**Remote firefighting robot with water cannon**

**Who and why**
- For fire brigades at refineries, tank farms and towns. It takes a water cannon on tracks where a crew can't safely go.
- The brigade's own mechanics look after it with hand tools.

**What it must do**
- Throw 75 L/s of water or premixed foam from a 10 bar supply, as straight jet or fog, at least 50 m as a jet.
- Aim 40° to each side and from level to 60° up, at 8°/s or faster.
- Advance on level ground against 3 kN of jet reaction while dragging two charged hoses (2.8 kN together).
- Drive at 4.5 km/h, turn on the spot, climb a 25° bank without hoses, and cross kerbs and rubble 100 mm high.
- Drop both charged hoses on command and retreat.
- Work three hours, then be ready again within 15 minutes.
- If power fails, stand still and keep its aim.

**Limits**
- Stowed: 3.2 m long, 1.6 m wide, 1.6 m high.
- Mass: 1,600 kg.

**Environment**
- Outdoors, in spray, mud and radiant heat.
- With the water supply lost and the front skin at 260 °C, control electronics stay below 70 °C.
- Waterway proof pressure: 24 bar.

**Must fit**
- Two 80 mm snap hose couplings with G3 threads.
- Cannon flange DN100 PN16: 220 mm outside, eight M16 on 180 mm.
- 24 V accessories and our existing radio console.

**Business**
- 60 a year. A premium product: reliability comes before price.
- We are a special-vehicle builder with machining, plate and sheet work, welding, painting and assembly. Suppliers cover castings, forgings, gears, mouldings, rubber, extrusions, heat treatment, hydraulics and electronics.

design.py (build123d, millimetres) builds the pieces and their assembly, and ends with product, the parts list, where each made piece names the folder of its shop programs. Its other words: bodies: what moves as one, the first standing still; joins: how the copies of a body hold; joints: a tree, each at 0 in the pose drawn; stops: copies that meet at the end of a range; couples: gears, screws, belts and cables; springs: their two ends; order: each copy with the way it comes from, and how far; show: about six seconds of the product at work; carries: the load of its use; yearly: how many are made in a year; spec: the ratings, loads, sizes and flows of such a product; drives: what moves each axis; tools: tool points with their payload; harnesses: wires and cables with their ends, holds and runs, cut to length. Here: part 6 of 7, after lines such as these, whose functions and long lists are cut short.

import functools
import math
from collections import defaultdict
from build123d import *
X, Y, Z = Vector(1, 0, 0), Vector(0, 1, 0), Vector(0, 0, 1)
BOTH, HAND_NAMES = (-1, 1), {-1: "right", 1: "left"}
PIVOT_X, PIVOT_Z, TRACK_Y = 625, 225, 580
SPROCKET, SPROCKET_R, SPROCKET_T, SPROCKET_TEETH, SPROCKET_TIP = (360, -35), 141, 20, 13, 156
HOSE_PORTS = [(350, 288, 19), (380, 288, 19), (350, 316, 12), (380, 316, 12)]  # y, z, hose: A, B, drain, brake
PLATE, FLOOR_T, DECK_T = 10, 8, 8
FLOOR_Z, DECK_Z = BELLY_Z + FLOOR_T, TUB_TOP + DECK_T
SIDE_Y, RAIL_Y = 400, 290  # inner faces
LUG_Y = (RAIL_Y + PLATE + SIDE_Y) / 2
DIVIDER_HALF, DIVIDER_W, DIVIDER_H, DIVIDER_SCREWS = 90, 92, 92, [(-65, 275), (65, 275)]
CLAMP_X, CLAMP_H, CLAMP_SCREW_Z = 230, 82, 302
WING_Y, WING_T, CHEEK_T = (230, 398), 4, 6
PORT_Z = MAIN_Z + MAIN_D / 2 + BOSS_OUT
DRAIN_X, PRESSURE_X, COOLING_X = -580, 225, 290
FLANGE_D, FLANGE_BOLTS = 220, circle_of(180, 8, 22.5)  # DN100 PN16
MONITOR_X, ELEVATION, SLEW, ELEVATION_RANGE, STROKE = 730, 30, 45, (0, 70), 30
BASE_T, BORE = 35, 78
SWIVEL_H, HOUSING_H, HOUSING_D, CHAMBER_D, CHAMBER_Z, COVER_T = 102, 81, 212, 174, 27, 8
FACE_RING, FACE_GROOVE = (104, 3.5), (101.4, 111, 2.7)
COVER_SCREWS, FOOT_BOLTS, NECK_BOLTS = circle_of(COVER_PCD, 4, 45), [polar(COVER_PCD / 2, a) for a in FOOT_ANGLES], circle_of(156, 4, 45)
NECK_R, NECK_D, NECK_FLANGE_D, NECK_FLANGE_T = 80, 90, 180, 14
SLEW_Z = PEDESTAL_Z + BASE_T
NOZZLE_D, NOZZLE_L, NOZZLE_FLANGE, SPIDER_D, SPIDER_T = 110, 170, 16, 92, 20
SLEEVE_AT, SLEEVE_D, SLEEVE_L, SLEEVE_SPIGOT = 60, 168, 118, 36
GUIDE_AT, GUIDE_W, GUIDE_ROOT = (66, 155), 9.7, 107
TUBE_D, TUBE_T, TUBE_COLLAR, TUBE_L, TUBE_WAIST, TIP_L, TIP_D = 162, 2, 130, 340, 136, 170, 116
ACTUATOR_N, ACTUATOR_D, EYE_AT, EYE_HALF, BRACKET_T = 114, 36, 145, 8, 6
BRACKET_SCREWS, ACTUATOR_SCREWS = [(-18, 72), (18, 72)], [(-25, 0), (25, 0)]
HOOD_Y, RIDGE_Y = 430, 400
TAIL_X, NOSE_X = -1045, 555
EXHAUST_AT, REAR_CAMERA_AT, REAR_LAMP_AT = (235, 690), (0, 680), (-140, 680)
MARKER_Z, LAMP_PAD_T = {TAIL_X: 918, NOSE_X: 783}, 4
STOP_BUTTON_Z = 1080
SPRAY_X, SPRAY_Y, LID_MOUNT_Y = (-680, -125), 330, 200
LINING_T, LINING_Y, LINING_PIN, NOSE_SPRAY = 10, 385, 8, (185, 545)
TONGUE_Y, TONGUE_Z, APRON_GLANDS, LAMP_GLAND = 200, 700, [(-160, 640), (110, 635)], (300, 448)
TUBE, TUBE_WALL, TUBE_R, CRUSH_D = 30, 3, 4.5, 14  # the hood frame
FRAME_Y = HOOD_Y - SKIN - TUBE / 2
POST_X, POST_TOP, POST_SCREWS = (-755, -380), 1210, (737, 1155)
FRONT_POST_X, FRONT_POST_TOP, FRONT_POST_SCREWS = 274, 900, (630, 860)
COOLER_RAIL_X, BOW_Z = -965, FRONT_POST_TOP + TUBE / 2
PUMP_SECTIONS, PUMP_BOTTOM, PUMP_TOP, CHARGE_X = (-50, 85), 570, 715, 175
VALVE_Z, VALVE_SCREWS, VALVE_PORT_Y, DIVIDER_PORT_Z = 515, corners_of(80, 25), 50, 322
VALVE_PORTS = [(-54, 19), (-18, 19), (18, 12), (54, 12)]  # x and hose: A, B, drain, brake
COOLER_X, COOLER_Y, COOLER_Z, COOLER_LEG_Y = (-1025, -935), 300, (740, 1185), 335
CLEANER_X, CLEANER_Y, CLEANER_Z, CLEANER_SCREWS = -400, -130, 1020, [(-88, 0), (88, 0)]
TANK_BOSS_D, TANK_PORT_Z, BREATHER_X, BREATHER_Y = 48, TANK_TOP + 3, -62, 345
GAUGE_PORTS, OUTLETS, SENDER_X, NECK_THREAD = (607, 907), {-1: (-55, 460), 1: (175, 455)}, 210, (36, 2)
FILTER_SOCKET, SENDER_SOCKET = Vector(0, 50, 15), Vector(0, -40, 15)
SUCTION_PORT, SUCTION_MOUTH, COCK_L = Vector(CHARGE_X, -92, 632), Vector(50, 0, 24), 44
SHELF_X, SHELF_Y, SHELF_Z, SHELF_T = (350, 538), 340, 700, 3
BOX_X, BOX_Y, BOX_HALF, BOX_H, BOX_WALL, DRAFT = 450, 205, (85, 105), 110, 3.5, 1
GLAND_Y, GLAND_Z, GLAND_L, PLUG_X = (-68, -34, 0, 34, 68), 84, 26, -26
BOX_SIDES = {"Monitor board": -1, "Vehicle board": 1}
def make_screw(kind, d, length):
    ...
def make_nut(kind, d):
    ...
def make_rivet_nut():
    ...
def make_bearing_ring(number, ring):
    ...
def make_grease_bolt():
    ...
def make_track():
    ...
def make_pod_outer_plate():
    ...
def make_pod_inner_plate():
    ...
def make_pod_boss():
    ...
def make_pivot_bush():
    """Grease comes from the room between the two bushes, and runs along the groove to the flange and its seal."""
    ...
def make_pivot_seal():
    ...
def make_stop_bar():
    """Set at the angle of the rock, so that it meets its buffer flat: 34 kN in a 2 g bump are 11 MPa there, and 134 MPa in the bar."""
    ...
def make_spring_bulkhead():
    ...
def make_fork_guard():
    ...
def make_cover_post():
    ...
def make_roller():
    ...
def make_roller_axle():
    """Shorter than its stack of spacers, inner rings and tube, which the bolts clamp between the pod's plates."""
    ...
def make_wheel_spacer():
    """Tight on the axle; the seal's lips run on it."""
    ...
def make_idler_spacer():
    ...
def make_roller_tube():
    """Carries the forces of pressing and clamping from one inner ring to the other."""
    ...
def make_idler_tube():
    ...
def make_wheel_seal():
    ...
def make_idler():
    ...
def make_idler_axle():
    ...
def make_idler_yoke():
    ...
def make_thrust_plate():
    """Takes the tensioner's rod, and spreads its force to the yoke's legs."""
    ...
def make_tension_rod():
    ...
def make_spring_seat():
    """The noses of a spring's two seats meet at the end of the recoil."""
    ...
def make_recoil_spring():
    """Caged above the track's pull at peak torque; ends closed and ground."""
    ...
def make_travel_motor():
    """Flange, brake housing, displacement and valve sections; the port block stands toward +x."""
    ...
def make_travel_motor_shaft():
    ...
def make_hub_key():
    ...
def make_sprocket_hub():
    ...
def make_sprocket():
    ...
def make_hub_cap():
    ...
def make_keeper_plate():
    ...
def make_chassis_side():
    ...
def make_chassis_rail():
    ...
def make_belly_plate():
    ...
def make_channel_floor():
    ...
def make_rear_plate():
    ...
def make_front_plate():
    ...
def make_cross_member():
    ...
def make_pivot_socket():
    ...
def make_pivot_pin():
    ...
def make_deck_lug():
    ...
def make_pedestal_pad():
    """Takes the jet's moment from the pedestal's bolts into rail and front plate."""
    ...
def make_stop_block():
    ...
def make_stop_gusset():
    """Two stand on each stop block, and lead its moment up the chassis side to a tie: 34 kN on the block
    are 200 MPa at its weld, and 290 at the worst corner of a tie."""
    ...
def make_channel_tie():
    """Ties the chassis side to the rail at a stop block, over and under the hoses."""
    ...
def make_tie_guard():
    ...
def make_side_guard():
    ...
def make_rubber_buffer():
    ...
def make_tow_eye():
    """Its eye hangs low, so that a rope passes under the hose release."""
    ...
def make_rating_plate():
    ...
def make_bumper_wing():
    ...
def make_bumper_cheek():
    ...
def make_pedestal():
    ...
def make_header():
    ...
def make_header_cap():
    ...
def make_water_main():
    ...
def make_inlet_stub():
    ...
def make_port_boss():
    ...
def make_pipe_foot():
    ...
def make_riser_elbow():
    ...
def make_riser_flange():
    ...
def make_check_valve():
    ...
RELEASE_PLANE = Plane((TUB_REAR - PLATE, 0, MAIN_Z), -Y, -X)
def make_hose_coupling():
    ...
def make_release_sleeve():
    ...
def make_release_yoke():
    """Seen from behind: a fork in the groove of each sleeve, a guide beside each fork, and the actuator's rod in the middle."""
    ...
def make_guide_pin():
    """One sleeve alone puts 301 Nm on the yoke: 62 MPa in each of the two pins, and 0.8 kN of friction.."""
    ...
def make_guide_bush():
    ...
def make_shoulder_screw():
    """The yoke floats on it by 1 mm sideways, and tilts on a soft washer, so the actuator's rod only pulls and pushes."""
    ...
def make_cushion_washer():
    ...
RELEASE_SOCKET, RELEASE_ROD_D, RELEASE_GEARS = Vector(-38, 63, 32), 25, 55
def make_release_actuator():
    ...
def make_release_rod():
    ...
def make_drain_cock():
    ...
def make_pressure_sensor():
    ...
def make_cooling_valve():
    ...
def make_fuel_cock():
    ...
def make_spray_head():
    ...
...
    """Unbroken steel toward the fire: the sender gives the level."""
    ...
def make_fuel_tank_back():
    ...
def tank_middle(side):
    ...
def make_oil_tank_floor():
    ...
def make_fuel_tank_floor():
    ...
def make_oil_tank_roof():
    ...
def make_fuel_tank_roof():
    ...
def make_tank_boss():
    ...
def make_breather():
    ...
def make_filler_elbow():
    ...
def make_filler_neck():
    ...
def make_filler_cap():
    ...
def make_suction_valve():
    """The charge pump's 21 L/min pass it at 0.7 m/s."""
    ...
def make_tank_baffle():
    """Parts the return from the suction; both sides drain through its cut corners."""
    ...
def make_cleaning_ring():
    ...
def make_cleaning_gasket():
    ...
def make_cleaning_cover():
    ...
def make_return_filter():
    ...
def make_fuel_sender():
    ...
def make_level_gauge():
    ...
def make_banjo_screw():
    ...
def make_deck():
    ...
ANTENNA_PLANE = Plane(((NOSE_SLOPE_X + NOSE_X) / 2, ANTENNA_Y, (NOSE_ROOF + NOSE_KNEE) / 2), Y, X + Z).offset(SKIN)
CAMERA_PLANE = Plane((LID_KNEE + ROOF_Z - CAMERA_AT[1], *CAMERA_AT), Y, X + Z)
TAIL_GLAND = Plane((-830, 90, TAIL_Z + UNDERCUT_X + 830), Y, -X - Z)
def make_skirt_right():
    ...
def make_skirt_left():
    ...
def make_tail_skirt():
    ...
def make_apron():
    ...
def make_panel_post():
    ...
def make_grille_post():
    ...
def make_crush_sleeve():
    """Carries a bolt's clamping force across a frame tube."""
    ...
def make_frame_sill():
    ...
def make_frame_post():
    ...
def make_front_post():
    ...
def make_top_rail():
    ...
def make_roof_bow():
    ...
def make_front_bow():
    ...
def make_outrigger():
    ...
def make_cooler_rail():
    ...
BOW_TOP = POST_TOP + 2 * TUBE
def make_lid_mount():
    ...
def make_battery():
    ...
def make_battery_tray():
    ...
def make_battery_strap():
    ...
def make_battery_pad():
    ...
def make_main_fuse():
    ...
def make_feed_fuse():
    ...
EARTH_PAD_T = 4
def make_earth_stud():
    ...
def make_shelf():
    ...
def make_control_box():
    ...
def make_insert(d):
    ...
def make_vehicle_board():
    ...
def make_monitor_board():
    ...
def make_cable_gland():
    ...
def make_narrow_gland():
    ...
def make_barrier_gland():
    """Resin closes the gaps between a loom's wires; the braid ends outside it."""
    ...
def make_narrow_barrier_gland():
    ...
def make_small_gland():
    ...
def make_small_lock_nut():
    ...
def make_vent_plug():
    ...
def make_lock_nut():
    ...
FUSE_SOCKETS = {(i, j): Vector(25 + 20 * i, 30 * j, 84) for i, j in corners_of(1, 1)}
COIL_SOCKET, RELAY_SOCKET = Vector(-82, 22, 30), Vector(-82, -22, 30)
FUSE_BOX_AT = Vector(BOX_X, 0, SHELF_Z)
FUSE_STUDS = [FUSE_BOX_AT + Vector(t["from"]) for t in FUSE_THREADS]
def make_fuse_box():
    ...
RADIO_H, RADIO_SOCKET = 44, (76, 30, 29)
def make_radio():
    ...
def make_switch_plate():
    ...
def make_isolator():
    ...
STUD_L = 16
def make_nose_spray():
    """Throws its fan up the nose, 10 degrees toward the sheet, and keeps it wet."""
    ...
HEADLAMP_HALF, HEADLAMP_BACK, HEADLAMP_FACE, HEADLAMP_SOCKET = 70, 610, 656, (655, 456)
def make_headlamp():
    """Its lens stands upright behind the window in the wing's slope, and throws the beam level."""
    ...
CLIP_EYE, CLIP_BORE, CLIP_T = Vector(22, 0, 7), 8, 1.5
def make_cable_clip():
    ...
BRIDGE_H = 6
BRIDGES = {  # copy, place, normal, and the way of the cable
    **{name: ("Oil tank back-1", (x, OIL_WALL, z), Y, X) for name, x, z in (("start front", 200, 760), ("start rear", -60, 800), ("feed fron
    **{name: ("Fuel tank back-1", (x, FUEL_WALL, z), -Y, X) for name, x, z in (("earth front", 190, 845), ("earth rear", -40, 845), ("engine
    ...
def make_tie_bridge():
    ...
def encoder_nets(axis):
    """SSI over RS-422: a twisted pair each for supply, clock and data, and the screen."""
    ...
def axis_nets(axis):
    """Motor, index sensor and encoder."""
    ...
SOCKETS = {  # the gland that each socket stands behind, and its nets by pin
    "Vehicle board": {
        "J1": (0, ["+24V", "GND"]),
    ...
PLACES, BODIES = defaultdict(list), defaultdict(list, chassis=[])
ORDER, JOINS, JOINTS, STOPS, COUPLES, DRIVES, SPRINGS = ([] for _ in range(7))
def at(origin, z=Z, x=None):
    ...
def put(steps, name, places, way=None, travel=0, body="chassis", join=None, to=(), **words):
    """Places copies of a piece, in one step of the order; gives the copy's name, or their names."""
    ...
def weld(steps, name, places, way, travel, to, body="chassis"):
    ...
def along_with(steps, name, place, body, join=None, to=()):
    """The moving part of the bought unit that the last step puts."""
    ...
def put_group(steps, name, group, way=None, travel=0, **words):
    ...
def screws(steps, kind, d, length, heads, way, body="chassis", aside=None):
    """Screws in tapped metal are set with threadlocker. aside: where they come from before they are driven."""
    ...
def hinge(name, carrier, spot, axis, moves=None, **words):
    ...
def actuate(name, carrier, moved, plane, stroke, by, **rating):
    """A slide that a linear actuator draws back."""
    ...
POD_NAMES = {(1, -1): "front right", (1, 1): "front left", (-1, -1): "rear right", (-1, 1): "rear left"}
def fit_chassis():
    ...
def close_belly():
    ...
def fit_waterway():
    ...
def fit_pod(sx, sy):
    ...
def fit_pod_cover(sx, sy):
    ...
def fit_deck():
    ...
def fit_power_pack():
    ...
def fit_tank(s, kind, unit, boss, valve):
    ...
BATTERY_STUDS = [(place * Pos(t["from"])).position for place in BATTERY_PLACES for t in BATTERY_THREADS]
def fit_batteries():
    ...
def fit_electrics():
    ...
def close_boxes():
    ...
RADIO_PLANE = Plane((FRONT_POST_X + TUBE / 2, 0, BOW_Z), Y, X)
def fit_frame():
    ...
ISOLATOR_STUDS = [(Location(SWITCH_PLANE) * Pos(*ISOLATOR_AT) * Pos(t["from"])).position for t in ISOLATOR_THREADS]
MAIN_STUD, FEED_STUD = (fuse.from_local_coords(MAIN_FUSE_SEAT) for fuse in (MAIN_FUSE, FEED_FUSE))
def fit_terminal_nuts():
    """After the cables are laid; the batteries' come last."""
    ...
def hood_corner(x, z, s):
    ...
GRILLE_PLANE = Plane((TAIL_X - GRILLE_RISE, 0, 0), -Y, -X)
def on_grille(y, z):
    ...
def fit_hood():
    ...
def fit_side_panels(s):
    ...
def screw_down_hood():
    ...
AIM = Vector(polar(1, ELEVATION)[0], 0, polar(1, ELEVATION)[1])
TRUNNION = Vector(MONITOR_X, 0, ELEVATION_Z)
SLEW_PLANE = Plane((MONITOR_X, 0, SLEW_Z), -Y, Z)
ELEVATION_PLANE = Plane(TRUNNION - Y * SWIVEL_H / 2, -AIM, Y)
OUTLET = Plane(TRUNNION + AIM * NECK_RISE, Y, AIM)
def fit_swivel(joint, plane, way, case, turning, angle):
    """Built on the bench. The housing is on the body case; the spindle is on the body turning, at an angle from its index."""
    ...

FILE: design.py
def fit_monitor():
    base, nozzle, baffle, tube = [], [], [], []
    foot = SLEW_PLANE.offset(-BASE_T)
    squeeze = FACE_GROOVE[2] / 2
    put(base, "Monitor base", Location(foot))
    put(base, "Swivel seal", Location(foot.offset(BASE_SEAL_Z)), -Z, 20)
    put(base, "Face seal", Location(foot.offset(BASE_T - squeeze)), Z, 20)
    put_group(ORDER, "monitor base", base, Z, 900)
    screws(ORDER, "Cap screw", 16, 45, on(foot, FLANGE_BOLTS, BASE_T - BASE_SINK), Z)
    fit_swivel("slew", SLEW_PLANE, Z, "chassis", "turret", 0)
    screws(ORDER, "Cap screw", 8, 110, on(SLEW_PLANE, FOOT_BOLTS, HOUSING_H + COVER_T), Z)  # with these four out, the monitor lifts off whole

    def fit_neck(place, body, way):
        neck = []
        put(neck, "Gooseneck", place, body=body)
        faces = [Plane(place * Location(face)) for face in NECK_FACES]
        for face in faces:
            put(neck, "Face seal", Location(face.offset(-squeeze)), face.z_dir, 20, body)
        put_group(ORDER, f"{body} gooseneck", neck, way, 800)
        return faces

    def bolt(face, body, aside, *further):
        for s in BOTH:
            heads = [p for p in on(face, NECK_BOLTS, -NECK_FLANGE_T) if s * (p - face.origin).dot(aside) > 0]
            screws(ORDER, "Cap screw", 10, 25 if body == "turret" else 30, heads, -face.z_dir, body, [aside * s, *further])

    lower, upper = fit_neck(at((MONITOR_X, 0, SLEW_Z + SWIVEL_H), X, Y), "turret", Z)
    bolt(lower, "turret", X * 45, Y * -700)
    fit_swivel("elevation", ELEVATION_PLANE, -Y, "barrel", "turret", ELEVATION)
    bolt(upper, "turret", X * 25, Y * 700)
    outlet, inlet = fit_neck(at(OUTLET.origin, Y.cross(AIM), -Y), "barrel", -Y)
    bolt(inlet, "barrel", OUTLET.y_dir * 25)

    def ahead(z):
        return Location(OUTLET.offset(z))

    put(nozzle, "Nozzle body", ahead(0), body="barrel")
    for name, z in (("Guide ring", GUIDE_AT[0]), ("Face seal", NOZZLE_SEAL_Z), ("Guide ring", GUIDE_AT[1])):
        put(nozzle, name, ahead(z), AIM, NOZZLE_L - z + 15, "barrel")
    put(baffle, "Spider", ahead(0), body="barrel")
    put(baffle, "Baffle stem", ahead(SPIDER_T), AIM, 20, "barrel")
    screws(baffle, "Cap screw", 10, 35, [OUTLET.origin], -AIM, "barrel")
    put_group(nozzle, "baffle stem", baffle, -AIM, 160)
    put(nozzle, "Baffle", ahead(BAFFLE_AT), AIM, 50, "barrel")
    screws(nozzle, "Cap screw", 10, 60, [ahead(BAFFLE_AT + BAFFLE_H).position], AIM, "barrel")
    put(nozzle, "Actuator bracket", ahead(NOZZLE_FLANGE), OUTLET.y_dir, 50, "barrel")
    screws(nozzle, "Cap screw", 6, 20, on(OUTLET, BRACKET_SCREWS, ACTUATOR_FOOT), AIM, "barrel")
    put(nozzle, "Spray sleeve", ahead(0), AIM, 150, "sleeve")
    actuator = put(nozzle, "Actuator", ahead(0) * Pos(0, ACTUATOR_N), AIM, 260, "barrel")
    rod = along_with(nozzle, "Actuator rod", ahead(0) * Pos(0, ACTUATOR_N), "sleeve")
    screws(nozzle, "Cap screw", 4, 12, on(OUTLET, [(x, ACTUATOR_N + y) for x, y in ACTUATOR_SCREWS], ACTUATOR_FOOT + 4), AIM, "barrel")
    put(nozzle, "Drive spacer", ahead(EYE_AT) * at((0, SLEEVE_D / 2, 0), Y), AIM, 100, "sleeve")
    screws(nozzle, "Cap screw", 8, 50, on(OUTLET, [(0, ACTUATOR_N + EYE_HALF)], EYE_AT), OUTLET.y_dir, "sleeve")
    put_group(ORDER, "nozzle", nozzle, AIM, 300)
    bolt(outlet, "barrel", Y * 700)
    intake = put(tube, "Air collar", ahead(TUBE_AT), body="sleeve")
    weld(tube, "Jet tube", ahead(TUBE_AT), -AIM, 150, intake, "sleeve")
    cone = weld(tube, "Foam tube", ahead(TUBE_AT + TUBE_L + SPUN_END) * Rot(180, 0, 0), AIM, 20, intake, "sleeve")
    weld(tube, "Foam tip", ahead(TUBE_AT + TUBE_L + TIP_L + SPUN_END) * Rot(180, 0, 0), AIM, 20, cone, "sleeve")
    put_group(ORDER, "foam tube", tube, AIM, 100)
    for k, way in enumerate(TUBE_SCREW_WAYS):
        seat = Plane(ahead(TUBE_SCREW_AT) * at(way * TUBE_D / 2, way))
        if k:
            screws(ORDER, "Button screw", 8, 16, [seat.origin], seat.z_dir, "sleeve")
        else:
            put(ORDER, "Star knob", Location(seat), seat.z_dir, 30, "sleeve")
    hinge("slew", "chassis", TRUNNION, Z, "turret", range=[-SLEW, SLEW])
    hinge("elevation", "turret", TRUNNION, -Y, "barrel", range=[a - ELEVATION for a in ELEVATION_RANGE])
    # Forward the sleeve gives a straight jet, and drawn back fog. With the foam tube on, the jet stays straight over the whole stroke.
    actuate("spray", "barrel", "sleeve", OUTLET.offset(NOZZLE_SEAL_Z), STROKE, [actuator, rod], rated=500, peak=700, speed=8)


fit_chassis()
fit_waterway()
for corner in POD_NAMES:
    fit_pod(*corner)
fit_deck()
fit_power_pack()
fit_batteries()
fit_tank(-1, "Oil", "Return filter", "Tank boss", "Suction valve")
fit_tank(1, "Fuel", "Fuel sender", "Port boss", "Fuel cock")
fit_electrics()
fit_frame()
fit_terminal_nuts()
fit_monitor()
close_boxes()
close_belly()
fit_hood()
screw_down_hood()
for hand in BOTH:
    fit_side_panels(hand)
for corner in POD_NAMES:
    fit_pod_cover(*corner)


# ---------------------------------------------------------------- cables and hoses
# Rails:
#   BATTERY    two 12 V 60 Ah in series, 200 A terminal fuse, 25 mm2 to the isolator
#   MAIN       24 V behind the isolator: starter and alternator, 25 mm2
#   FEED       40 A terminal fuse on the isolator, 10 mm2 to the fuse box
#   GND        battery minus to the engine block, and a strap from there to the deck, 25 mm2
#   SOLENOID, GLOW_PLUGS   a relay and a 20 A fuse each in the fuse box, AWG12, Start loom
#   +24V       one for each board, 15 A fuse, 10.1 A at most; the stop relay cuts both
#   RADIO      24 V, 3 A fuse, not cut: receiver, video transmitter and both cameras
#   +24V_VALVE, +24V_ENGINE, +24V_LAMP   5 A fuses on the vehicle board
#   +5V        0.5 A converter on each board: controller, CAN, tilt sensor, encoders and their line drivers, index sensors; 0.36 A at most
# Drivers and inputs:
#   slew motor 4.2 A, encoder, index        monitor board J3, two BTN8982 half bridges, THVD1451 for SSI, Slew loom
#   elevation motor 4.2 A, encoder, index   monitor board J4, two BTN8982 half bridges, THVD1451 for SSI, Barrel loom
#   spray actuator 0.8 A                    monitor board J4, DRV8871, Barrel loom
#   pump coils, brake and cooling valves    vehicle board J3, low-side switches, Valve loom
#   hose release 2 A, water pressure        vehicle board J3, DRV8871 and 4-20 mA input, Valve loom
#   engine controls, senders, relay coils   vehicle board J4, low-side switches, Engine loom
#   lamps, fuel level, oil temperature      vehicle board J5, low-side switches, Body loom
#   stop button and console stop            two channels each to the stop relay, Body loom and Radio supply
# With the relay dropped the pumps centre, the brakes spring on, the fuel shuts off and the worms hold the monitor.

HARNESSES, OIL_LINES = [], ("A", "B", "drain", "brake")
CUT_LIST = {  # free lengths from each end or hold to the next
    **{f"Hose {pod} {line}": [length, 140] for pod in POD_NAMES.values() for line, length in zip(OIL_LINES, (743, 743, 760, 760))},
    **{f"Hose {side} {line}": [385] for side in HAND_NAMES.values() for line in OIL_LINES},
    "Spray feed right": [510, 640],
    "Spray link right": [530],
    "Spray feed left": [510, 640],
    "Spray link left": [530],
    "Nose spray right": [335],
    "Nose spray left": [335],
    "Suction hose": [283],
    "Cooler feed": [430, 290, 420],
    "Cooler return": [280, 905],
    "Top coolant hose": [304],
    "Bottom coolant hose": [314],
    "Fuel feed": [400, 325],
    "Fuel return": [305, 255],
    "Battery link": [54],
    "Battery cable": [285],
    "Starter cable": [288],
    "Earth cable": [200],
    "Earth strap": [282],
    "Fuse box feed": [345, 275, 235],
    "Fuse box return": [250, 240, 320],
    "Start loom": [195, 275, 230],
    "Monitor supply": [105, 300],
    "Monitor bus": [105, 165],
    "Vehicle supply": [105, 300],
    "Vehicle bus": [105, 165],
    "Radio supply": [155],
    "Valve loom": [105, 145, 300, 405, 345, 400, 420, 365, 350, 228, 228, 404, 160],
    "Engine loom": [105, 205, 250, 315, 335],
    "Body loom": [105, 265, 220, 320, 115, 280, 405, 220, 220, 305, 500, 350, 255, 260, 260, 400, 525, 300, 370, 505, 95, 95, 280, 180, 165, 230, 260, 605, 170, 192, 260, 605, 170],
    "Antenna lead": [240],
    "Slew loom": [105, 430, 200, 94, 270, 245],
    "Barrel loom": [105, 405, 560, 200, 210, 285, 135],
}
WIRE_COLOURS = ("white", "yellow", "green", "blue", "brown", "violet", "grey", "orange")
ENCODER_COLOURS = ("brown", "white", "green", "yellow", "grey", "pink", "black")  # the last is the screen's sleeved drain wire


def plug(copy, by, mouth, out, nets=(), amps=0.1, row=None, **words):
    return {"on": copy, "by": by, "at": list(mouth), "out": list(out), **({"row": list(row)} if row else {}), **words}, list(nets), amps


def fuse_socket(i, j):
    return FUSE_BOX_AT + FUSE_SOCKETS[i, j]


def radio_socket(side, level):
    return RADIO_PLANE.from_local_coords((side * RADIO_SOCKET[0], level * RADIO_SOCKET[1], RADIO_SOCKET[2]))


def board_plug(board, ref):
    return {"board": f"{board}-1", "ref": ref, "fitted_in_place": True}, list(SOCKETS[board][ref][1]), None


def grip(copy, spot, along):
    return {"by": copy, "at": list(spot), "along": list(along)}


def tie(copy, spot, along):
    return {"tie": copy, "at": list(spot), "along": list(along)}


def nearest(name, spot):
    n, place = min(enumerate(PLACES[name], 1), key=lambda pair: (pair[1].position - Vector(spot)).length)
    return f"{name}-{n}", Plane(place)


def gland(*spot):
    copy, plane = min((nearest(name, spot) for name in PLACES if name.endswith(" gland")), key=lambda pair: (pair[1].origin - Vector(spot)).length)
    return grip(copy, plane.offset(19).origin, plane.z_dir)


def clip(n):
    plane = Plane(PLACES["Cable clip"][n - 1])
    return grip(f"Cable clip-{n}", plane.from_local_coords(CLIP_EYE), plane.y_dir)


def box_gland(board, ref):
    return gland(BOX_X - BOX_HALF[0], BOX_SIDES[board] * BOX_Y + GLAND_Y[SOCKETS[board][ref][0]], SHELF_Z + GLAND_Z)


def bridge(name, d):
    copy, plane = nearest("Tie bridge", BRIDGES[name][1])
    return tie(copy, plane.offset(BRIDGE_H + d / 2 + 0.3).origin, plane.x_dir)


def harness(name, after, ends, holds, runs, size=None, cables=(), cover=None):
    """Each pin of a load is wired to the first free pin of its net on a feeding end, which has no amps of its own."""
    lengths, ways, wires = iter(CUT_LIST.get(name, ())), [], []
    for run in runs:
        via = [word for item in run[:-1] for word in ([item, next(lengths, 0)] if isinstance(item, str) else [list(item)])] + run[-1:]
        ways.append({"via": via, "cover": cover} if cover and run[0] != "board" else via)
    free = [(net, f"{end}.{pin}") for end, (_, nets, amps) in ends.items() if amps is None for pin, net in enumerate(nets, 1)]
    for end, (_, nets, amps) in ends.items():
        for pin, net in enumerate(nets * bool(amps), 1):
            source = free.pop([pair[0] for pair in free].index(net))[1]
            current = amps[pin - 1] if isinstance(amps, list) else amps
            colour = "black" if net == "GND" else "red" if net[0] == "+" or size else WIRE_COLOURS[len(wires) % len(WIRE_COLOURS)]
            wires.append([net, source, f"{end}.{pin}", f"{size or ('AWG18' if current > 3 else 'AWG22') + ' flex'} {colour}", current])
    HARNESSES.append({"name": name, "after": after, "ends": {k: v[0] for k, v in ends.items()}, "holds": holds, "runs": ways, "wires": wires, "cables": list(cables)})


def single_run(way):
    """Names the holds among the points of a way from end a to end b."""
    holds = {f"h{k}": item for k, item in enumerate(way) if isinstance(item, dict)}
    return holds, [["a", *(f"h{k}" if isinstance(item, dict) else item for k, item in enumerate(way)), "b"]]


def hose(name, after, kind, d, start, *way):
    """start and the last of way: copy, port and the way out of it."""
    ends = {end: plug(copy, "fitting", port, out) for end, (copy, port, out) in zip("ab", (start, way[-1]))}
    harness(name, after, ends, *single_run(way[:-1]), cables=[{"kind": f"black {kind}", "d": d, "from": "a", "to": "b"}])


def power_cable(name, after, net, size, amps, start, *way):
    """start and the last of way: copy, seat of the lug, the way out, and the stud's axis."""
    ends = {end: plug(copy, "ring M8", seat, out, [net], load, axis) for end, load, (copy, seat, out, axis) in zip("ab", (None, amps), (start, way[-1]))}
    harness(name, after, ends, *single_run(way[:-1]), size, cover="red sleeve" if net in ("BATTERY", "MAIN", "FEED") else None)


def lay_hoses():
    oil = "wire-braided hydraulic hose"
    for n, ((sx, sy), pod) in enumerate(POD_NAMES.items(), 1):
        clamp, divider = (nearest(name, (sx * CLAMP_X, sy * LUG_Y, FLOOR_Z))[0] for name in ("Hose clamp", "Flow divider"))
        for line, (y, z, d) in zip(OIL_LINES, HOSE_PORTS):
            port = (f"Travel motor-{n}", (sx * (PIVOT_X + SPROCKET[0] - 35), sy * y, z), -sx * X)
            hose(f"Hose {pod} {line}", f"@{pod} pod", f"nylon-sleeved {oil}", d, port, (sx * PIVOT_X, sy * y, z + 35), grip(clamp, (sx * CLAMP_X, sy * y, z), X), (divider, (sx * DIVIDER_HALF, sy * y, z), sx * X))
    for n, s in enumerate(BOTH, 1):
        for line, (x, d) in zip(OIL_LINES, VALVE_PORTS):
            hose(f"Hose {HAND_NAMES[s]} {line}", "@power pack", oil, d, ("Valve block-1", (x, s * VALVE_PORT_Y, VALVE_Z), -Z), (x, s * 100, 375), (f"Flow divider-{n}", (x, s * (RAIL_Y + PLATE), DIVIDER_PORT_Z), -s * Y))
        rear, front = (Vector(x, s * SPRAY_Y, BOW_TOP + 13) for x in SPRAY_X)
        outlet = ("Cooling valve-1", (COOLING_X, s * 24, PORT_Z + 55), s * Y)
        hose(f"Spray feed {HAND_NAMES[s]}", "Lid mount-1", "EPDM water hose", 10, outlet, (280, s * 80, 540), bridge(f"spray {HAND_NAMES[s]}", 10), (130, s * 150, 1050), (-45, s * 300, 1150), (f"Spray head-{n + 2}", front + X * 14, X))
        hose(f"Spray link {HAND_NAMES[s]}", "Lid mount-1", "EPDM water hose", 10, (f"Spray head-{n + 2}", front - X * 14, -X), (f"Spray head-{n}", rear + X * 14, X))
        outlet = ("Cooling valve-1", (COOLING_X + 16, s * 12, PORT_Z + 55), X)
        hose(f"Nose spray {HAND_NAMES[s]}", "@skirt", "EPDM water hose", 10, outlet, (f"Nose spray-{n}", (NOSE_X - STUD_L, s * NOSE_SPRAY[0], NOSE_SPRAY[1]), -X))
    suction = ("Suction valve-1", Plane(PLACES["Suction valve"][0]).from_local_coords(SUCTION_MOUTH), X)
    cock = ("Fuel cock-1", Plane(PLACES["Fuel cock"][0]).offset(COCK_L).origin, -Y)
    hose("Suction hose", "@oil tank", "oil suction hose", 34, suction, ("Tandem pump-1", SUCTION_PORT, -Z))
    hose("Cooler feed", "Cooler-1", "oil return hose", 19, ("Tandem pump-1", (-85, -60, 680), -Y), (-140, -170, 660), bridge("tray front", 19), bridge("tray rear", 19), ("Cooler-1", (COOLER_X[1], -260, 780), X))
    hose("Cooler return", "Cooler-1", "oil return hose", 19, ("Cooler-1", (COOLER_X[1], -260, 1150), X), bridge("cooler return", 19), (-200, -260, 1130), ("Return filter-1", (SENDER_X - 46, tank_middle(-1), TANK_PORT_Z + 56), -X))
    hose("Top coolant hose", "Cooler-1", "EPDM coolant hose", 32, ("Engine-1", (-712, 0, CLEANER_Z + 12), Z), (-749, 0, 1122), ("Cooler-1", (COOLER_X[1], 0, 1160), X))
    hose("Bottom coolant hose", "Cooler-1", "EPDM coolant hose", 32, ("Engine-1", (-715, 100, 810), Y), (-759, 206, 810), ("Cooler-1", (COOLER_X[1], 250, 810), X))
    hose("Fuel feed", "@fuel tank", "NBR fuel hose", 12, cock, (110, 110, 490), bridge("fuel", 12), ("Engine-1", (-265, 132, 855), X))
    hose("Fuel return", "@fuel tank", "NBR fuel hose", 9, ("Engine-1", (-270, 60, 985), X), bridge("fuel return", 9), ("Fuel sender-1", (SENDER_X - 28, tank_middle(1), TANK_PORT_Z + 15), -X))

def lay_supply():
    last = "Lid mount-1"
    # 40 A is the charging current; the starter draws 200 A for seconds
    power_cable("Battery link", "Main fuse-1", "LINK", "25 mm2", 40, ("Battery-1", BATTERY_STUDS[1], -X, Z), ("Battery-2", BATTERY_STUDS[2], X, Z))
    power_cable("Battery cable", last, "BATTERY", "25 mm2", 40, ("Main fuse-1", MAIN_STUD, -Y, Z), (-278, -340, 730), ("Isolator-1", ISOLATOR_STUDS[0], -Z, Y))
    power_cable("Starter cable", last, "MAIN", "25 mm2", 40, ("Isolator-1", ISOLATOR_STUDS[1], -X, Y), (-380, -310, 880), ("Engine-1", STARTER_STUD, -Y, Z))
    power_cable("Earth cable", last, "GND", "25 mm2", 40, ("Battery-2", BATTERY_STUDS[3], Y, Z), (-630, -175, 665), ("Engine-1", BLOCK_STUDS[0], X, -Y))
    power_cable("Earth strap", last, "GND", "25 mm2", 1, ("Engine-1", BLOCK_STUDS[1], -Z, -Y), (-750, -150, 500), ("Earth stud-1", DECK_EARTH + Z * EARTH_PAD_T, Y, Z))
    power_cable("Fuse box feed", last, "FEED", "10 mm2", 32, ("Feed fuse-1", FEED_STUD, X, Y), (-200, -260, 975), (-140, -145, 895), bridge("feed rear", 8), bridge("feed front", 8), ("Fuse box-1", FUSE_STUDS[0], -X, Z))
    power_cable("Fuse box return", last, "GND", "10 mm2", 32, ("Engine-1", EARTH_STUD, X, Z), bridge("earth rear", 6), bridge("earth front", 6), (270, 140, 835), (310, 50, 795), ("Fuse box-1", FUSE_STUDS[1], -X, Z))
    nets, contacts = ["SOLENOID", "GLOW_PLUGS"], {"row": Y, "mm2": 4, "keyed": "size 12 contacts"}
    ends = {"a": plug("Fuse box-1", "Deutsch 2", FUSE_BOX_AT + RELAY_SOCKET, -X, nets, None, **contacts), "b": plug("Engine-1", "Deutsch 2", START_SOCKET, X, nets, [6, 12], **contacts)}
    harness("Start loom", last, ends, *single_run([bridge("start front", 8), bridge("start rear", 8)]), "AWG12", cover="braid")
    for board, s in BOX_SIDES.items():
        name, y = board.split()[0], s * (BOX_Y + GLAND_Y[0])
        feed = plug("Fuse box-1", "Deutsch 2", fuse_socket(1, s), Z, ["+24V", "GND"], 10.1, X, keyed="by lead length")
        harness(f"{name} supply", last, {"board": board_plug(board, "J1"), "fuses": feed}, {"gland": box_gland(board, "J1")}, [["board", "gland"], ["gland", (315, y - s * 30, 800), (380, s * 75, 830), (470, s * 55, 850), "fuses"]], "AWG14", cover="sleeve")
        ends = {"board": board_plug(board, "J2"), "radio": plug("Radio-1", "M12 5", radio_socket(s, -1), s * Y)}
        bus = {"kind": "1x2x0.34 twisted pair cable", "d": 6.2, "from": "board", "to": "radio", "cores": [["CAN_H", "1", "4", "white", 0.05], ["CAN_L", "2", "5", "blue", 0.05]]}
        harness(f"{name} bus", last, ends, {"gland": box_gland(board, "J2")}, [["board", "gland", (300, s * 170, 830), "radio"]], cables=[bus])
    nets = ["RADIO", "GND", "CONSOLE_1A", "CONSOLE_1B", "CONSOLE_2A", "CONSOLE_2B"]
    ends = {"fuses": plug("Fuse box-1", "Deutsch 6", fuse_socket(-1, -1), Z, nets, None, X), "radio": plug("Radio-1", "M12 8", RADIO_PLANE.offset(RADIO_H + 6).origin, X, nets, 0.7)}
    harness("Radio supply", last, ends, {}, [["fuses", "radio"]], cover="sleeve")


def lay_vehicle_looms():
    board, last, valve = "Vehicle board", "Lid mount-1", "+24V_VALVE"
    ends = {
        "board": board_plug(board, "J3"),
        **{side.lower(): plug("Tandem pump-1", "Deutsch 3", (x, 0, PUMP_TOP + 56), Z, [valve, f"{side}_AHEAD", f"{side}_BACK"], 0.8, X, keyed="by lead length") for side, x in zip(("RIGHT", "LEFT"), PUMP_SECTIONS)},
        "brake": plug("Valve block-1", "Deutsch 2", BRAKE_SOCKET, Y, [valve, "BRAKE"], 0.8, X, keyed="by lead length"),
        "cooling": plug("Cooling valve-1", "Deutsch 2", (COOLING_X, 0, PORT_Z + 122), Z, [valve, "COOLING"], 0.4, X, keyed="grey key"),
        "pressure": plug("Pressure sensor-1", "Deutsch 2", (PRESSURE_X, 0, PORT_Z + 64), Z, [valve, "PRESSURE"], 0.02, X, keyed="black key"),
        "release": plug("Release actuator-1", "Deutsch 2", RELEASE_PLANE.from_local_coords(RELEASE_SOCKET), Y, ["RELEASE_A", "RELEASE_B"], 2, X, fitted_in_place=True),
    }
    holds = {"gland": box_gland(board, "J3"), "wall": bridge("valves", 8), "tail": gland(*TAIL_GLAND.origin), **{f"r{k}": bridge(f"release {k}", 4) for k in range(1, 5)}}
    runs = [["board", "gland"], ["gland", "wall"], ["wall", (110, 90, 840), "left"], ["wall", (0, 100, 850), "right"], ["wall", (150, 170, 700), (125, 110, 560), "brake"]]
    runs += [["wall", (165, 150, 740), (270, 20, 620), "cooling"], ["wall", (160, 160, 720), (225, 30, 560), "pressure"], ["wall", "r1", (-115, 208, 545), (-160, 290, 490), "r2", "r3", "r4", (-790, 200, 500), "tail", (-860, 125, 405), "release"]]
    harness("Valve loom", last, ends, holds, runs, cover="braid")

    coils = ["START", "GLOW"]
    nets = [net for net in SOCKETS[board]["J4"][1] if net not in coils]
    ends = {"board": board_plug(board, "J4"), "engine": plug("Engine-1", "Deutsch 12", ENGINE_SOCKET, X, nets, [2, 0.1, 1, 1, 0.01, 0.01, 0.01], Y)}
    ends["relays"] = plug("Fuse box-1", "Deutsch 2", FUSE_BOX_AT + COIL_SOCKET, -X, coils, 0.3, Y, keyed="size 16 contacts")
    holds = {"gland": box_gland(board, "J4"), "front": bridge("engine front", 7), "rear": bridge("engine rear", 7)}
    harness("Engine loom", last, ends, holds, [["board", "gland"], ["gland", "front", "rear", "engine"], ["front", (265, 190, 870), (280, 125, 760), (290, 50, 730), "relays"]], cover="braid")

    def on_stud(name, spot, by="M8 3", nets=(), amps=0.1):
        copy, plane = nearest(name, spot)
        return plug(copy, by, plane.offset(-STUD_L).origin, -plane.z_dir, nets, amps, keyed="by lead length")

    lamp, stop = "+24V_LAMP", ["STOP_1A", "STOP_1B", "STOP_2A", "STOP_2B"]
    button = hood_corner(TAIL_X, STOP_BUTTON_Z, 1)
    ends = {
        "board": board_plug(board, "J5"),
        "relay": plug("Fuse box-1", "Deutsch 4", fuse_socket(-1, 1), Z, stop, None, X),
        "stop": plug("Stop button-1", "M8 4", button.offset(-36).origin, -button.z_dir, stop),
        "fuel": plug("Fuel sender-1", "Deutsch 2", SENDER_SOCKET + (SENDER_X, tank_middle(1), TANK_PORT_Z), -Y, ["FUEL_LEVEL", "GND"], 0.02, X),
        "oil": plug("Return filter-1", "Deutsch 2", FILTER_SOCKET + (SENDER_X, tank_middle(-1), TANK_PORT_Z), Y, ["OIL_HEAT", "GND"], 0.02, X),
        "rear_lamp": on_stud("Rear lamp", GRILLE_PLANE.origin, nets=[lamp, "REAR_LAMP"], amps=0.4),
        "rear_camera": on_stud("Camera", on_grille(*REAR_CAMERA_AT).origin, "M8 4"),
        "camera": on_stud("Front camera", CAMERA_PLANE.origin, "M8 4"),
        "video": plug("Radio-1", "M8 4", radio_socket(-1, 1), -Y, keyed="by colour ring"),
        "rear_video": plug("Radio-1", "M8 4", radio_socket(-1, 0), -Y, keyed="by colour ring"),
    }
    holds = {
        "gland": box_gland(board, "J5"),
        **{name: tie("Front bow-1", (FRONT_POST_X, y, BOW_Z + TUBE / 2 + 5.2), Y) for name, y in (("left", 340), ("middle", 130), ("join", -180), ("right", -290))},
        "roof": bridge("body", 10),
        **{name: bridge(name, d) for name, d in (("rail0", 8), ("rail1", 8), ("rail2", 8), ("leg", 6), ("post_right", 5), ("post_left", 5))},
        "post": tie("Frame post-1", (POST_X[0] - TUBE / 2 - 4, 8 - FRAME_Y, 1020), Z),
        **{f"bow{k}": tie("Roof bow-1", (SPRAY_X[0] - TUBE / 2 - 3.5, y, BOW_TOP - TUBE / 2), Y) for k, y in enumerate((-222, 30, 280))},
    }
    runs = [["board", "gland"], ["gland", (305, 340, 830), (300, 385, 900), "left", "middle", "join", "right", (268, -345, 965), (200, -365, 982), "roof", "rail0", "rail1", "rail2", (-740, -385, 1170), "post", (-785, -395, 700), "leg"], ["relay", (400, 90, 960), "middle"]]
    runs += [["rail2", (-680, -365, 1212), (-715, -300, 1235), "bow0", "bow1", "bow2", "stop"], ["bow2", (-850, 360, 1050), "rear_left"], ["post", "rear_right"], ["leg", (-930, -260, 640), (-1000, -145, 680), "rear_lamp"], ["leg", (-920, -260, 620), (-950, -70, 670), (-1000, 0, 680), "rear_camera"]]
    runs += [["video", "join"], ["rear_video", "join"], ["roof", (-30, -340, 1080), "camera"], ["middle", "fuel"], ["join", (245, -130, 962), "oil"]]
    for n, s in enumerate(BOTH, 1):
        side, spot = HAND_NAMES[s], (s * LAMP_GLAND[0], LAMP_GLAND[1])
        for end, x in (("rear", TAIL_X), ("front", NOSE_X)):
            ends[f"{end}_{side}"] = on_stud("Marker lamp", (x, s * HOOD_Y, MARKER_Z[x]), nets=[lamp, "MARKERS"], amps=0.13)
        ends[f"head_{side}"] = plug(f"Headlamp-{n}", "Deutsch 2", (HEADLAMP_SOCKET[0], s * (WING_Y[1] - 2 * HEADLAMP_HALF), HEADLAMP_SOCKET[1]), -s * Y, [lamp, "HEADLAMPS"], 1, X, fitted_in_place=True)
        holds[f"apron_{side}"] = gland(NOSE_X, *spot)
        runs += [[side, (305, s * 400, 938), f"post_{side}", (400, s * 365, 775), f"front_{side}"], [f"post_{side}", (320, s * 330, 560), (430, s * 305, 460), f"apron_{side}", (598, s * 270, 448), (605, s * 215, 450), f"head_{side}"]]
    cables = [{"kind": "4x0.14 screened camera cable", "d": 3.8, "from": f"{k}video", "to": f"{k}camera", "amps": 0.1} for k in ("", "rear_")]
    harness("Body loom", last, ends, holds, runs, cables=cables, cover="braid")

    ends = {"a": plug("Radio-1", "SMA", radio_socket(1, 1), Y), "b": on_stud("Antenna", ANTENNA_PLANE.origin, "SMA")}
    harness("Antenna lead", last, ends, *single_run([(370, 190, 945)]), cables=[{"kind": "RG174 coax", "d": 2.8, "from": "a", "to": "b"}])


def lay_monitor_looms():
    board = "Monitor board"
    for n, (name, axis, ref, apron) in enumerate((("Slew", "SLEW", "J3", APRON_GLANDS[1]), ("Barrel", "LIFT", "J4", APRON_GLANDS[0])), 1):
        motor, sensor, nets = Plane(PLACES["Gearmotor"][n - 1]), Plane(PLACES["Index sensor"][n - 1]), axis_nets(axis)
        ends = {
            "board": board_plug(board, ref),
            "motor": plug(f"Gearmotor-{n}", "M17 9", motor.from_local_coords(GEARMOTOR_SOCKET), motor.x_dir, nets[:2], 4.2, motor.z_dir),
            "index": plug(f"Index sensor-{n}", "lead", sensor.from_local_coords(SENSOR_LEAD), -sensor.x_dir, nets[2:5], 0.01),
        }
        cores = [[net, str(6 + k), str(3 + k), colour, 0.1 if k < 2 else 0.03] for k, (net, colour) in enumerate(zip(encoder_nets(axis), ENCODER_COLOURS))]
        encoder = {"kind": "3x2x0.14 screened twisted pair robot cable", "d": 4.5, "from": "board", "to": "motor", "cores": cores}
        holds = {"gland": box_gland(board, ref), "apron": gland(NOSE_X, *apron)}
        if n == 1:
            holds |= {"inside": bridge("slew inside", 8), "outside": clip(1)}
            runs = [["gland", (305, -205, 730), (400, -130, 670), "inside", (510, 85, 650), "apron", "outside", (755, 165, 690), (800, 195, 722), "motor"], ["outside", (800, 95, 634), "index"]]
        else:
            actuator = Plane(PLACES["Actuator"][0])
            ends["spray"] = plug("Actuator-1", "Deutsch 2", actuator.from_local_coords(ACTUATOR_SOCKET), actuator.x_dir, ["SPRAY_A", "SPRAY_B"], 0.8, AIM)
            holds |= {"clip": clip(2), "neck": clip(3)}
            way = [OUTLET.from_local_coords(p) for p in ((80, 70, -150), (138, 90, -90), (52, 62, -110), (75, 95, 25), (45, 128, -273))]
            runs = [["gland", (305, -239, 730), (420, -190, 650), "apron", (645, -150, 680), (620, -50, 740), (600, 35, 830), "clip", way[4], "neck", *way[:2], "motor"], ["neck", *way[2:4], "spray"], ["clip", way[4], "index"]]
        harness(f"{name} loom", "Star knob-1", ends, holds, [["board", "gland"], *runs], cables=[encoder], cover="sleeve")


lay_hoses()
lay_supply()
lay_vehicle_looms()
lay_monitor_looms()

if __name__ == "__main__":
    assembly = Compound(children=[
        *[place * make_belly_plate() for place in PLACES["Belly plate"]],  # Belly plate
        *[place * make_cross_member() for place in PLACES["Cross member"]],  # Cross member
        *[place * make_chassis_rail() for place in PLACES["Chassis rail"]],  # Chassis rail
        *[place * make_channel_floor() for place in PLACES["Channel floor"]],  # Channel floor
        *[place * make_deck_lug() for place in PLACES["Deck lug"]],  # Deck lug
        *[place * make_chassis_side() for place in PLACES["Chassis side"]],  # Chassis side
        *[place * make_pivot_socket() for place in PLACES["Pivot socket"]],  # Pivot socket
        *[place * make_stop_block() for place in PLACES["Stop block"]],  # Stop block
        *[place * make_stop_gusset() for place in PLACES["Stop gusset"]],  # Stop gusset
        *[place * make_channel_tie() for place in PLACES["Channel tie"]],  # Channel tie
        *[place * make_tie_guard() for place in PLACES["Tie guard"]],  # Tie guard
        *[place * make_side_guard() for place in PLACES["Side guard"]],  # Side guard
        *[place * make_rear_plate() for place in PLACES["Rear plate"]],  # Rear plate
        *[place * make_tow_eye() for place in PLACES["Tow eye"]],  # Tow eye
        *[place * make_front_plate() for place in PLACES["Front plate"]],  # Front plate
        *[place * make_pedestal_pad() for place in PLACES["Pedestal pad"]],  # Pedestal pad
        *[place * make_rating_plate() for place in PLACES["Rating plate"]],  # Rating plate
        *[place * make_pivot_pin() for place in PLACES["Pivot pin"]],  # Pivot pin
        *[place * make_keeper_plate() for place in PLACES["Keeper plate"]],  # Keeper plate
        *[place * make_screw("Hex bolt", 16, 35) for place in PLACES["Hex bolt M16x35"]],  # Hex bolt M16x35
        *[place * make_flow_divider() for place in PLACES["Flow divider"]],  # Flow divider
        *[place * make_screw("Cap screw", 8, 25) for place in PLACES["Cap screw M8x25"]],  # Cap screw M8x25
        *[place * make_hose_clamp() for place in PLACES["Hose clamp"]],  # Hose clamp
        *[place * make_header() for place in PLACES["Header"]],  # Header
        *[place * make_water_main() for place in PLACES["Water main"]],  # Water main
        *[place * make_inlet_stub() for place in PLACES["Inlet stub"]],  # Inlet stub
        *[place * make_header_cap() for place in PLACES["Header cap"]],  # Header cap
        *[place * make_port_boss() for place in PLACES["Port boss"]],  # Port boss
        *[place * make_pipe_foot() for place in PLACES["Pipe foot"]],  # Pipe foot
        *[place * make_riser_elbow() for place in PLACES["Riser elbow"]],  # Riser elbow
        *[place * make_riser_flange() for place in PLACES["Riser flange"]],  # Riser flange
        *[place * make_drain_cock() for place in PLACES["Drain cock"]],  # Drain cock
        *[place * make_pressure_sensor() for place in PLACES["Pressure sensor"]],  # Pressure sensor
        *[place * make_cooling_valve() for place in PLACES["Cooling valve"]],  # Cooling valve
        *[place * make_screw("Hex bolt", 8, 12) for place in PLACES["Hex bolt M8x12"]],  # Hex bolt M8x12
        *[place * make_check_valve() for place in PLACES["Check valve"]],  # Check valve
        *[place * make_hose_coupling() for place in PLACES["Hose coupling"]],  # Hose coupling
        *[place * make_release_sleeve() for place in PLACES["Release sleeve"]],  # Release sleeve
        *[place * make_release_actuator() for place in PLACES["Release actuator"]],  # Release actuator
        *[place * make_release_rod() for place in PLACES["Release rod"]],  # Release rod
        *[place * make_screw("Cap screw", 8, 20) for place in PLACES["Cap screw M8x20"]],  # Cap screw M8x20
        *[place * make_release_yoke() for place in PLACES["Release yoke"]],  # Release yoke
        *[place * make_guide_pin() for place in PLACES["Guide pin"]],  # Guide pin
        *[place * make_guide_bush() for place in PLACES["Guide bush"]],  # Guide bush
        *[place * make_screw("Cap screw", 8, 30) for place in PLACES["Cap screw M8x30"]],  # Cap screw M8x30
        *[place * make_cushion_washer() for place in PLACES["Cushion washer"]],  # Cushion washer
        *[place * make_shoulder_screw() for place in PLACES["Shoulder screw"]],  # Shoulder screw
        *[place * make_pod_inner_plate() for place in PLACES["Pod inner plate"]],  # Pod inner plate
        *[place * make_pod_boss() for place in PLACES["Pod boss"]],  # Pod boss
        *[place * make_stop_bar() for place in PLACES["Stop bar"]],  # Stop bar
        *[place * make_spring_bulkhead() for place in PLACES["Spring bulkhead"]],  # Spring bulkhead
        *[place * make_pod_outer_plate() for place in PLACES["Pod outer plate"]],  # Pod outer plate
        *[place * make_fork_guard() for place in PLACES["Fork guard"]],  # Fork guard
        *[place * make_cover_post() for place in PLACES["Cover post"]],  # Cover post
        *[place * make_pivot_bush() for place in PLACES["Pivot bush"]],  # Pivot bush
        *[place * make_pivot_seal() for place in PLACES["Pivot seal"]],  # Pivot seal
        *[place * make_idler() for place in PLACES["Idler"]],  # Idler
        *[place * make_bearing_ring(6205, "outer") for place in PLACES["Bearing 6205 outer"]],  # Bearing 6205 outer
        *[place * make_bearing_ring(6205, "inner") for place in PLACES["Bearing 6205 inner"]],  # Bearing 6205 inner
        *[place * make_idler_tube() for place in PLACES["Idler tube"]],  # Idler tube
        *[place * make_wheel_seal() for place in PLACES["Wheel seal"]],  # Wheel seal
        *[place * make_idler_spacer() for place in PLACES["Idler spacer"]],  # Idler spacer
        *[place * make_idler_yoke() for place in PLACES["Idler yoke"]],  # Idler yoke
        *[place * make_thrust_plate() for place in PLACES["Thrust plate"]],  # Thrust plate
        *[place * make_tension_rod() for place in PLACES["Tension rod"]],  # Tension rod
        *[place * make_nut("Thin nut", 20) for place in PLACES["Thin nut M20"]],  # Thin nut M20
        *[place * make_nut("Nut", 20) for place in PLACES["Nut M20"]],  # Nut M20
        *[place * make_spring_seat() for place in PLACES["Spring seat"]],  # Spring seat
        *[place * make_recoil_spring() for place in PLACES["Recoil spring"]],  # Recoil spring
        *[place * make_idler_axle() for place in PLACES["Idler axle"]],  # Idler axle
        *[place * make_roller() for place in PLACES["Roller"]],  # Roller
        *[place * make_roller_tube() for place in PLACES["Roller tube"]],  # Roller tube
        *[place * make_wheel_spacer() for place in PLACES["Wheel spacer"]],  # Wheel spacer
        *[place * make_roller_axle() for place in PLACES["Roller axle"]],  # Roller axle
        *[place * make_screw("Hex bolt", 12, 30) for place in PLACES["Hex bolt M12x30"]],  # Hex bolt M12x30
        *[place * make_travel_motor() for place in PLACES["Travel motor"]],  # Travel motor
        *[place * make_travel_motor_shaft() for place in PLACES["Travel motor shaft"]],  # Travel motor shaft
        *[place * make_screw("Cap screw", 12, 30) for place in PLACES["Cap screw M12x30"]],  # Cap screw M12x30
        *[place * make_hub_key() for place in PLACES["Hub key"]],  # Hub key
        *[place * make_sprocket_hub() for place in PLACES["Sprocket hub"]],  # Sprocket hub
        *[place * make_sprocket() for place in PLACES["Sprocket"]],  # Sprocket
        *[place * make_screw("Hex bolt", 10, 35) for place in PLACES["Hex bolt M10x35"]],  # Hex bolt M10x35
        *[place * make_hub_cap() for place in PLACES["Hub cap"]],  # Hub cap
        *[place * make_screw("Cap screw", 10, 25) for place in PLACES["Cap screw M10x25"]],  # Cap screw M10x25
        *[place * make_track() for place in PLACES["Track"]],  # Track
        *[place * make_grease_bolt() for place in PLACES["Grease bolt"]],  # Grease bolt
        *[place * make_rubber_buffer() for place in PLACES["Rubber buffer"]],  # Rubber buffer
        *[place * make_screw("Hex bolt", 10, 40) for place in PLACES["Hex bolt M10x40"]],  # Hex bolt M10x40
        *[place * make_deck() for place in PLACES["Deck"]],  # Deck
        *[place * make_tie_bridge() for place in PLACES["Tie bridge"]],  # Tie bridge
        *[place * make_earth_stud() for place in PLACES["Earth stud"]],  # Earth stud
        *[place * make_bumper_wing() for place in PLACES["Bumper wing"]],  # Bumper wing
        *[place * make_bumper_cheek() for place in PLACES["Bumper cheek"]],  # Bumper cheek
        *[place * make_headlamp() for place in PLACES["Headlamp"]],  # Headlamp
        *[place * make_screw("Hex bolt", 8, 20) for place in PLACES["Hex bolt M8x20"]],  # Hex bolt M8x20
        *[place * make_screw("Hex bolt", 12, 25) for place in PLACES["Hex bolt M12x25"]],  # Hex bolt M12x25
        *[place * make_pedestal() for place in PLACES["Pedestal"]],  # Pedestal
        *[place * make_tail_skirt() for place in PLACES["Tail skirt"]],  # Tail skirt
        *[place * make_grille_post() for place in PLACES["Grille post"]],  # Grille post
        *[place * make_skirt_right() for place in PLACES["Skirt right"]],  # Skirt right
        *[place * make_skirt_left() for place in PLACES["Skirt left"]],  # Skirt left
        *[place * make_apron() for place in PLACES["Apron"]],  # Apron
        *[place * make_panel_post() for place in PLACES["Panel post"]],  # Panel post
        *[place * make_cable_gland() for place in PLACES["Cable gland"]],  # Cable gland
        *[place * make_lock_nut() for place in PLACES["Lock nut"]],  # Lock nut
        *[place * make_small_gland() for place in PLACES["Small gland"]],  # Small gland
        *[place * make_small_lock_nut() for place in PLACES["Small lock nut"]],  # Small lock nut
        *[place * make_nose_spray() for place in PLACES["Nose spray"]],  # Nose spray
        *[place * make_engine_mount() for place in PLACES["Engine mount"]],  # Engine mount
        *[place * make_engine() for place in PLACES["Engine"]],  # Engine
        *[place * make_engine_foot() for place in PLACES["Engine foot"]],  # Engine foot
        *[place * make_screw("Hex bolt", 10, 25) for place in PLACES["Hex bolt M10x25"]],  # Hex bolt M10x25
        *[place * make_fan() for place in PLACES["Fan"]],  # Fan
        *[place * make_screw("Cap screw", 6, 16) for place in PLACES["Cap screw M6x16"]],  # Cap screw M6x16
        *[place * make_flexible_coupling() for place in PLACES["Flexible coupling"]],  # Flexible coupling
        *[place * make_bell_housing() for place in PLACES["Bell housing"]],  # Bell housing
        *[place * make_screw("Cap screw", 10, 30) for place in PLACES["Cap screw M10x30"]],  # Cap screw M10x30
        *[place * make_tandem_pump() for place in PLACES["Tandem pump"]],  # Tandem pump
        *[place * make_valve_block() for place in PLACES["Valve block"]],  # Valve block
        *[place * make_screw("Cap screw", 10, 70) for place in PLACES["Cap screw M10x70"]],  # Cap screw M10x70
        *[place * make_silencer() for place in PLACES["Silencer"]],  # Silencer
        *[place * make_exhaust_stay() for place in PLACES["Exhaust stay"]],  # Exhaust stay
        *[place * make_mesh_ring() for place in PLACES["Mesh ring"]],  # Mesh ring
        *[place * make_air_cleaner() for place in PLACES["Air cleaner"]],  # Air cleaner
        *[place * make_battery_tray() for place in PLACES["Battery tray"]],  # Battery tray
        *[place * make_battery() for place in PLACES["Battery"]],  # Battery
        *[place * make_battery_strap() for place in PLACES["Battery strap"]],  # Battery strap
        *[place * make_battery_pad() for place in PLACES["Battery pad"]],  # Battery pad
        *[place * make_screw("Hex bolt", 8, 16) for place in PLACES["Hex bolt M8x16"]],  # Hex bolt M8x16
        *[place * make_main_fuse() for place in PLACES["Main fuse"]],  # Main fuse
        *[place * make_oil_tank_floor() for place in PLACES["Oil tank floor"]],  # Oil tank floor
        *[place * make_oil_tank_front() for place in PLACES["Oil tank front"]],  # Oil tank front
        *[place * make_tank_baffle() for place in PLACES["Tank baffle"]],  # Tank baffle
        *[place * make_cleaning_ring() for place in PLACES["Cleaning ring"]],  # Cleaning ring
        *[place * make_oil_tank_back() for place in PLACES["Oil tank back"]],  # Oil tank back
        *[place * make_tank_boss() for place in PLACES["Tank boss"]],  # Tank boss
        *[place * make_filler_elbow() for place in PLACES["Filler elbow"]],  # Filler elbow
        *[place * make_filler_neck() for place in PLACES["Filler neck"]],  # Filler neck
        *[place * make_oil_tank_roof() for place in PLACES["Oil tank roof"]],  # Oil tank roof
        *[place * make_suction_valve() for place in PLACES["Suction valve"]],  # Suction valve
        *[place * make_breather() for place in PLACES["Breather"]],  # Breather
        *[place * make_return_filter() for place in PLACES["Return filter"]],  # Return filter
        *[place * make_fuel_tank_floor() for place in PLACES["Fuel tank floor"]],  # Fuel tank floor
        *[place * make_fuel_tank_front() for place in PLACES["Fuel tank front"]],  # Fuel tank front
        *[place * make_fuel_tank_back() for place in PLACES["Fuel tank back"]],  # Fuel tank back
        *[place * make_fuel_tank_roof() for place in PLACES["Fuel tank roof"]],  # Fuel tank roof
        *[place * make_fuel_cock() for place in PLACES["Fuel cock"]],  # Fuel cock
        *[place * make_fuel_sender() for place in PLACES["Fuel sender"]],  # Fuel sender
        *[place * make_shelf() for place in PLACES["Shelf"]],  # Shelf
        *[place * make_rivet_nut() for place in PLACES["Rivet nut"]],  # Rivet nut
        *[place * make_fuse_box() for place in PLACES["Fuse box"]],  # Fuse box
        *[place * make_screw("Cap screw", 6, 20) for place in PLACES["Cap screw M6x20"]],  # Cap screw M6x20
        *[place * make_control_box() for place in PLACES["Control box"]],  # Control box
        *[place * make_insert(4) for place in PLACES["Case insert"]],  # Case insert
        *[place * make_insert(3) for place in PLACES["Board insert"]],  # Board insert
        *[place * make_monitor_board() for place in PLACES["Monitor board"]],  # Monitor board
        *[place * make_screw("Cap screw", 3, 8) for place in PLACES["Cap screw M3x8"]],  # Cap screw M3x8
        *[place * make_vent_plug() for place in PLACES["Vent plug"]],  # Vent plug
        *[place * make_barrier_gland() for place in PLACES["Barrier gland"]],  # Barrier gland
        *[place * make_narrow_gland() for place in PLACES["Narrow gland"]],  # Narrow gland
        *[place * make_vehicle_board() for place in PLACES["Vehicle board"]],  # Vehicle board
        *[place * make_narrow_barrier_gland() for place in PLACES["Narrow barrier gland"]],  # Narrow barrier gland
        *[place * make_screw("Cap screw", 4, 10) for place in PLACES["Cap screw M4x10"]],  # Cap screw M4x10
        *[place * make_cooler_rail() for place in PLACES["Cooler rail"]],  # Cooler rail
        *[place * make_cooler_leg() for place in PLACES["Cooler leg"]],  # Cooler leg
        *[place * make_outrigger() for place in PLACES["Outrigger"]],  # Outrigger
        *[place * make_frame_post() for place in PLACES["Frame post"]],  # Frame post
        *[place * make_frame_sill() for place in PLACES["Frame sill"]],  # Frame sill
        *[place * make_front_post() for place in PLACES["Front post"]],  # Front post
        *[place * make_top_rail() for place in PLACES["Top rail"]],  # Top rail
        *[place * make_roof_bow() for place in PLACES["Roof bow"]],  # Roof bow
        *[place * make_cooler_stay() for place in PLACES["Cooler stay"]],  # Cooler stay
        *[place * make_front_bow() for place in PLACES["Front bow"]],  # Front bow
        *[place * make_switch_plate() for place in PLACES["Switch plate"]],  # Switch plate
        *[place * make_heat_shield() for place in PLACES["Heat shield"]],  # Heat shield
        *[place * make_screw("Hex bolt", 6, 16) for place in PLACES["Hex bolt M6x16"]],  # Hex bolt M6x16
        *[place * make_crush_sleeve() for place in PLACES["Crush sleeve"]],  # Crush sleeve
        *[place * make_screw("Hex bolt", 8, 40) for place in PLACES["Hex bolt M8x40"]],  # Hex bolt M8x40
        *[place * make_screw("Button screw", 8, 45) for place in PLACES["Button screw M8x45"]],  # Button screw M8x45
        *[place * make_nut("Stiff nut", 8) for place in PLACES["Stiff nut M8"]],  # Stiff nut M8
        *[place * make_cooler() for place in PLACES["Cooler"]],  # Cooler
        *[place * make_screw("Hex bolt", 10, 30) for place in PLACES["Hex bolt M10x30"]],  # Hex bolt M10x30
        *[place * make_nut("Stiff nut", 10) for place in PLACES["Stiff nut M10"]],  # Stiff nut M10

        *[place * make_isolator() for place in PLACES["Isolator"]],  # Isolator
        *[place * make_feed_fuse() for place in PLACES["Feed fuse"]],  # Feed fuse
        *[place * make_radio() for place in PLACES["Radio"]],  # Radio
        *[place * make_level_gauge() for place in PLACES["Level gauge"]],  # Level gauge
        *[place * make_banjo_screw() for place in PLACES["Banjo screw"]],  # Banjo screw
        *[place * make_cleaning_gasket() for place in PLACES["Cleaning gasket"]],  # Cleaning gasket
        *[place * make_cleaning_cover() for place in PLACES["Cleaning cover"]],  # Cleaning cover
        *[place * make_screw("Hex bolt", 6, 12) for place in PLACES["Hex bolt M6x12"]],  # Hex bolt M6x12
        *[place * make_filler_cap() for place in PLACES["Filler cap"]],  # Filler cap
        *[place * make_spray_head() for place in PLACES["Spray head"]],  # Spray head
        *[place * make_lid_mount() for place in PLACES["Lid mount"]],  # Lid mount
        *[place * make_nut("Nut", 8) for place in PLACES["Nut M8"]],  # Nut M8
        *[place * make_monitor_base() for place in PLACES["Monitor base"]],  # Monitor base
        *[place * make_swivel_seal() for place in PLACES["Swivel seal"]],  # Swivel seal
        *[place * make_face_seal() for place in PLACES["Face seal"]],  # Face seal
        *[place * make_screw("Cap screw", 16, 45) for place in PLACES["Cap screw M16x45"]],  # Cap screw M16x45
        *[place * make_swivel_housing() for place in PLACES["Swivel housing"]],  # Swivel housing
        *[place * make_seal_sleeve() for place in PLACES["Seal sleeve"]],  # Seal sleeve
        *[place * make_swivel_spindle() for place in PLACES["Swivel spindle"]],  # Swivel spindle
        *[place * make_index_magnet() for place in PLACES["Index magnet"]],  # Index magnet
        *[place * make_swivel_cover() for place in PLACES["Swivel cover"]],  # Swivel cover
        *[place * make_bearing_ring("RB10016", "outer") for place in PLACES["Bearing RB10016 outer"]],  # Bearing RB10016 outer
        *[place * make_bearing_ring("RB10016", "inner") for place in PLACES["Bearing RB10016 inner"]],  # Bearing RB10016 inner
        *[place * make_presser_ring() for place in PLACES["Presser ring"]],  # Presser ring
        *[place * make_screw("Button screw", 6, 20) for place in PLACES["Button screw M6x20"]],  # Button screw M6x20
        *[place * make_wheel_key() for place in PLACES["Wheel key"]],  # Wheel key
        *[place * make_worm_wheel() for place in PLACES["Worm wheel"]],  # Worm wheel
        *[place * make_limit_pin() for place in PLACES["Limit pin"]],  # Limit pin
        *[place * make_retaining_ring() for place in PLACES["Retaining ring"]],  # Retaining ring
        *[place * make_cable_clip() for place in PLACES["Cable clip"]],  # Cable clip
        *[place * make_worm() for place in PLACES["Worm"]],  # Worm
        *[place * make_bearing_ring(6204, "outer") for place in PLACES["Bearing 6204 outer"]],  # Bearing 6204 outer
        *[place * make_bearing_ring(6204, "inner") for place in PLACES["Bearing 6204 inner"]],  # Bearing 6204 inner
        *[place * make_worm_cap() for place in PLACES["Worm cap"]],  # Worm cap
        *[place * make_worm_seal() for place in PLACES["Worm seal"]],  # Worm seal
        *[place * make_override_hexagon() for place in PLACES["Override hexagon"]],  # Override hexagon
        *[place * make_set_screw() for place in PLACES["Set screw"]],  # Set screw
        *[place * make_gearmotor() for place in PLACES["Gearmotor"]],  # Gearmotor
        *[place * make_gearmotor_shaft() for place in PLACES["Gearmotor shaft"]],  # Gearmotor shaft
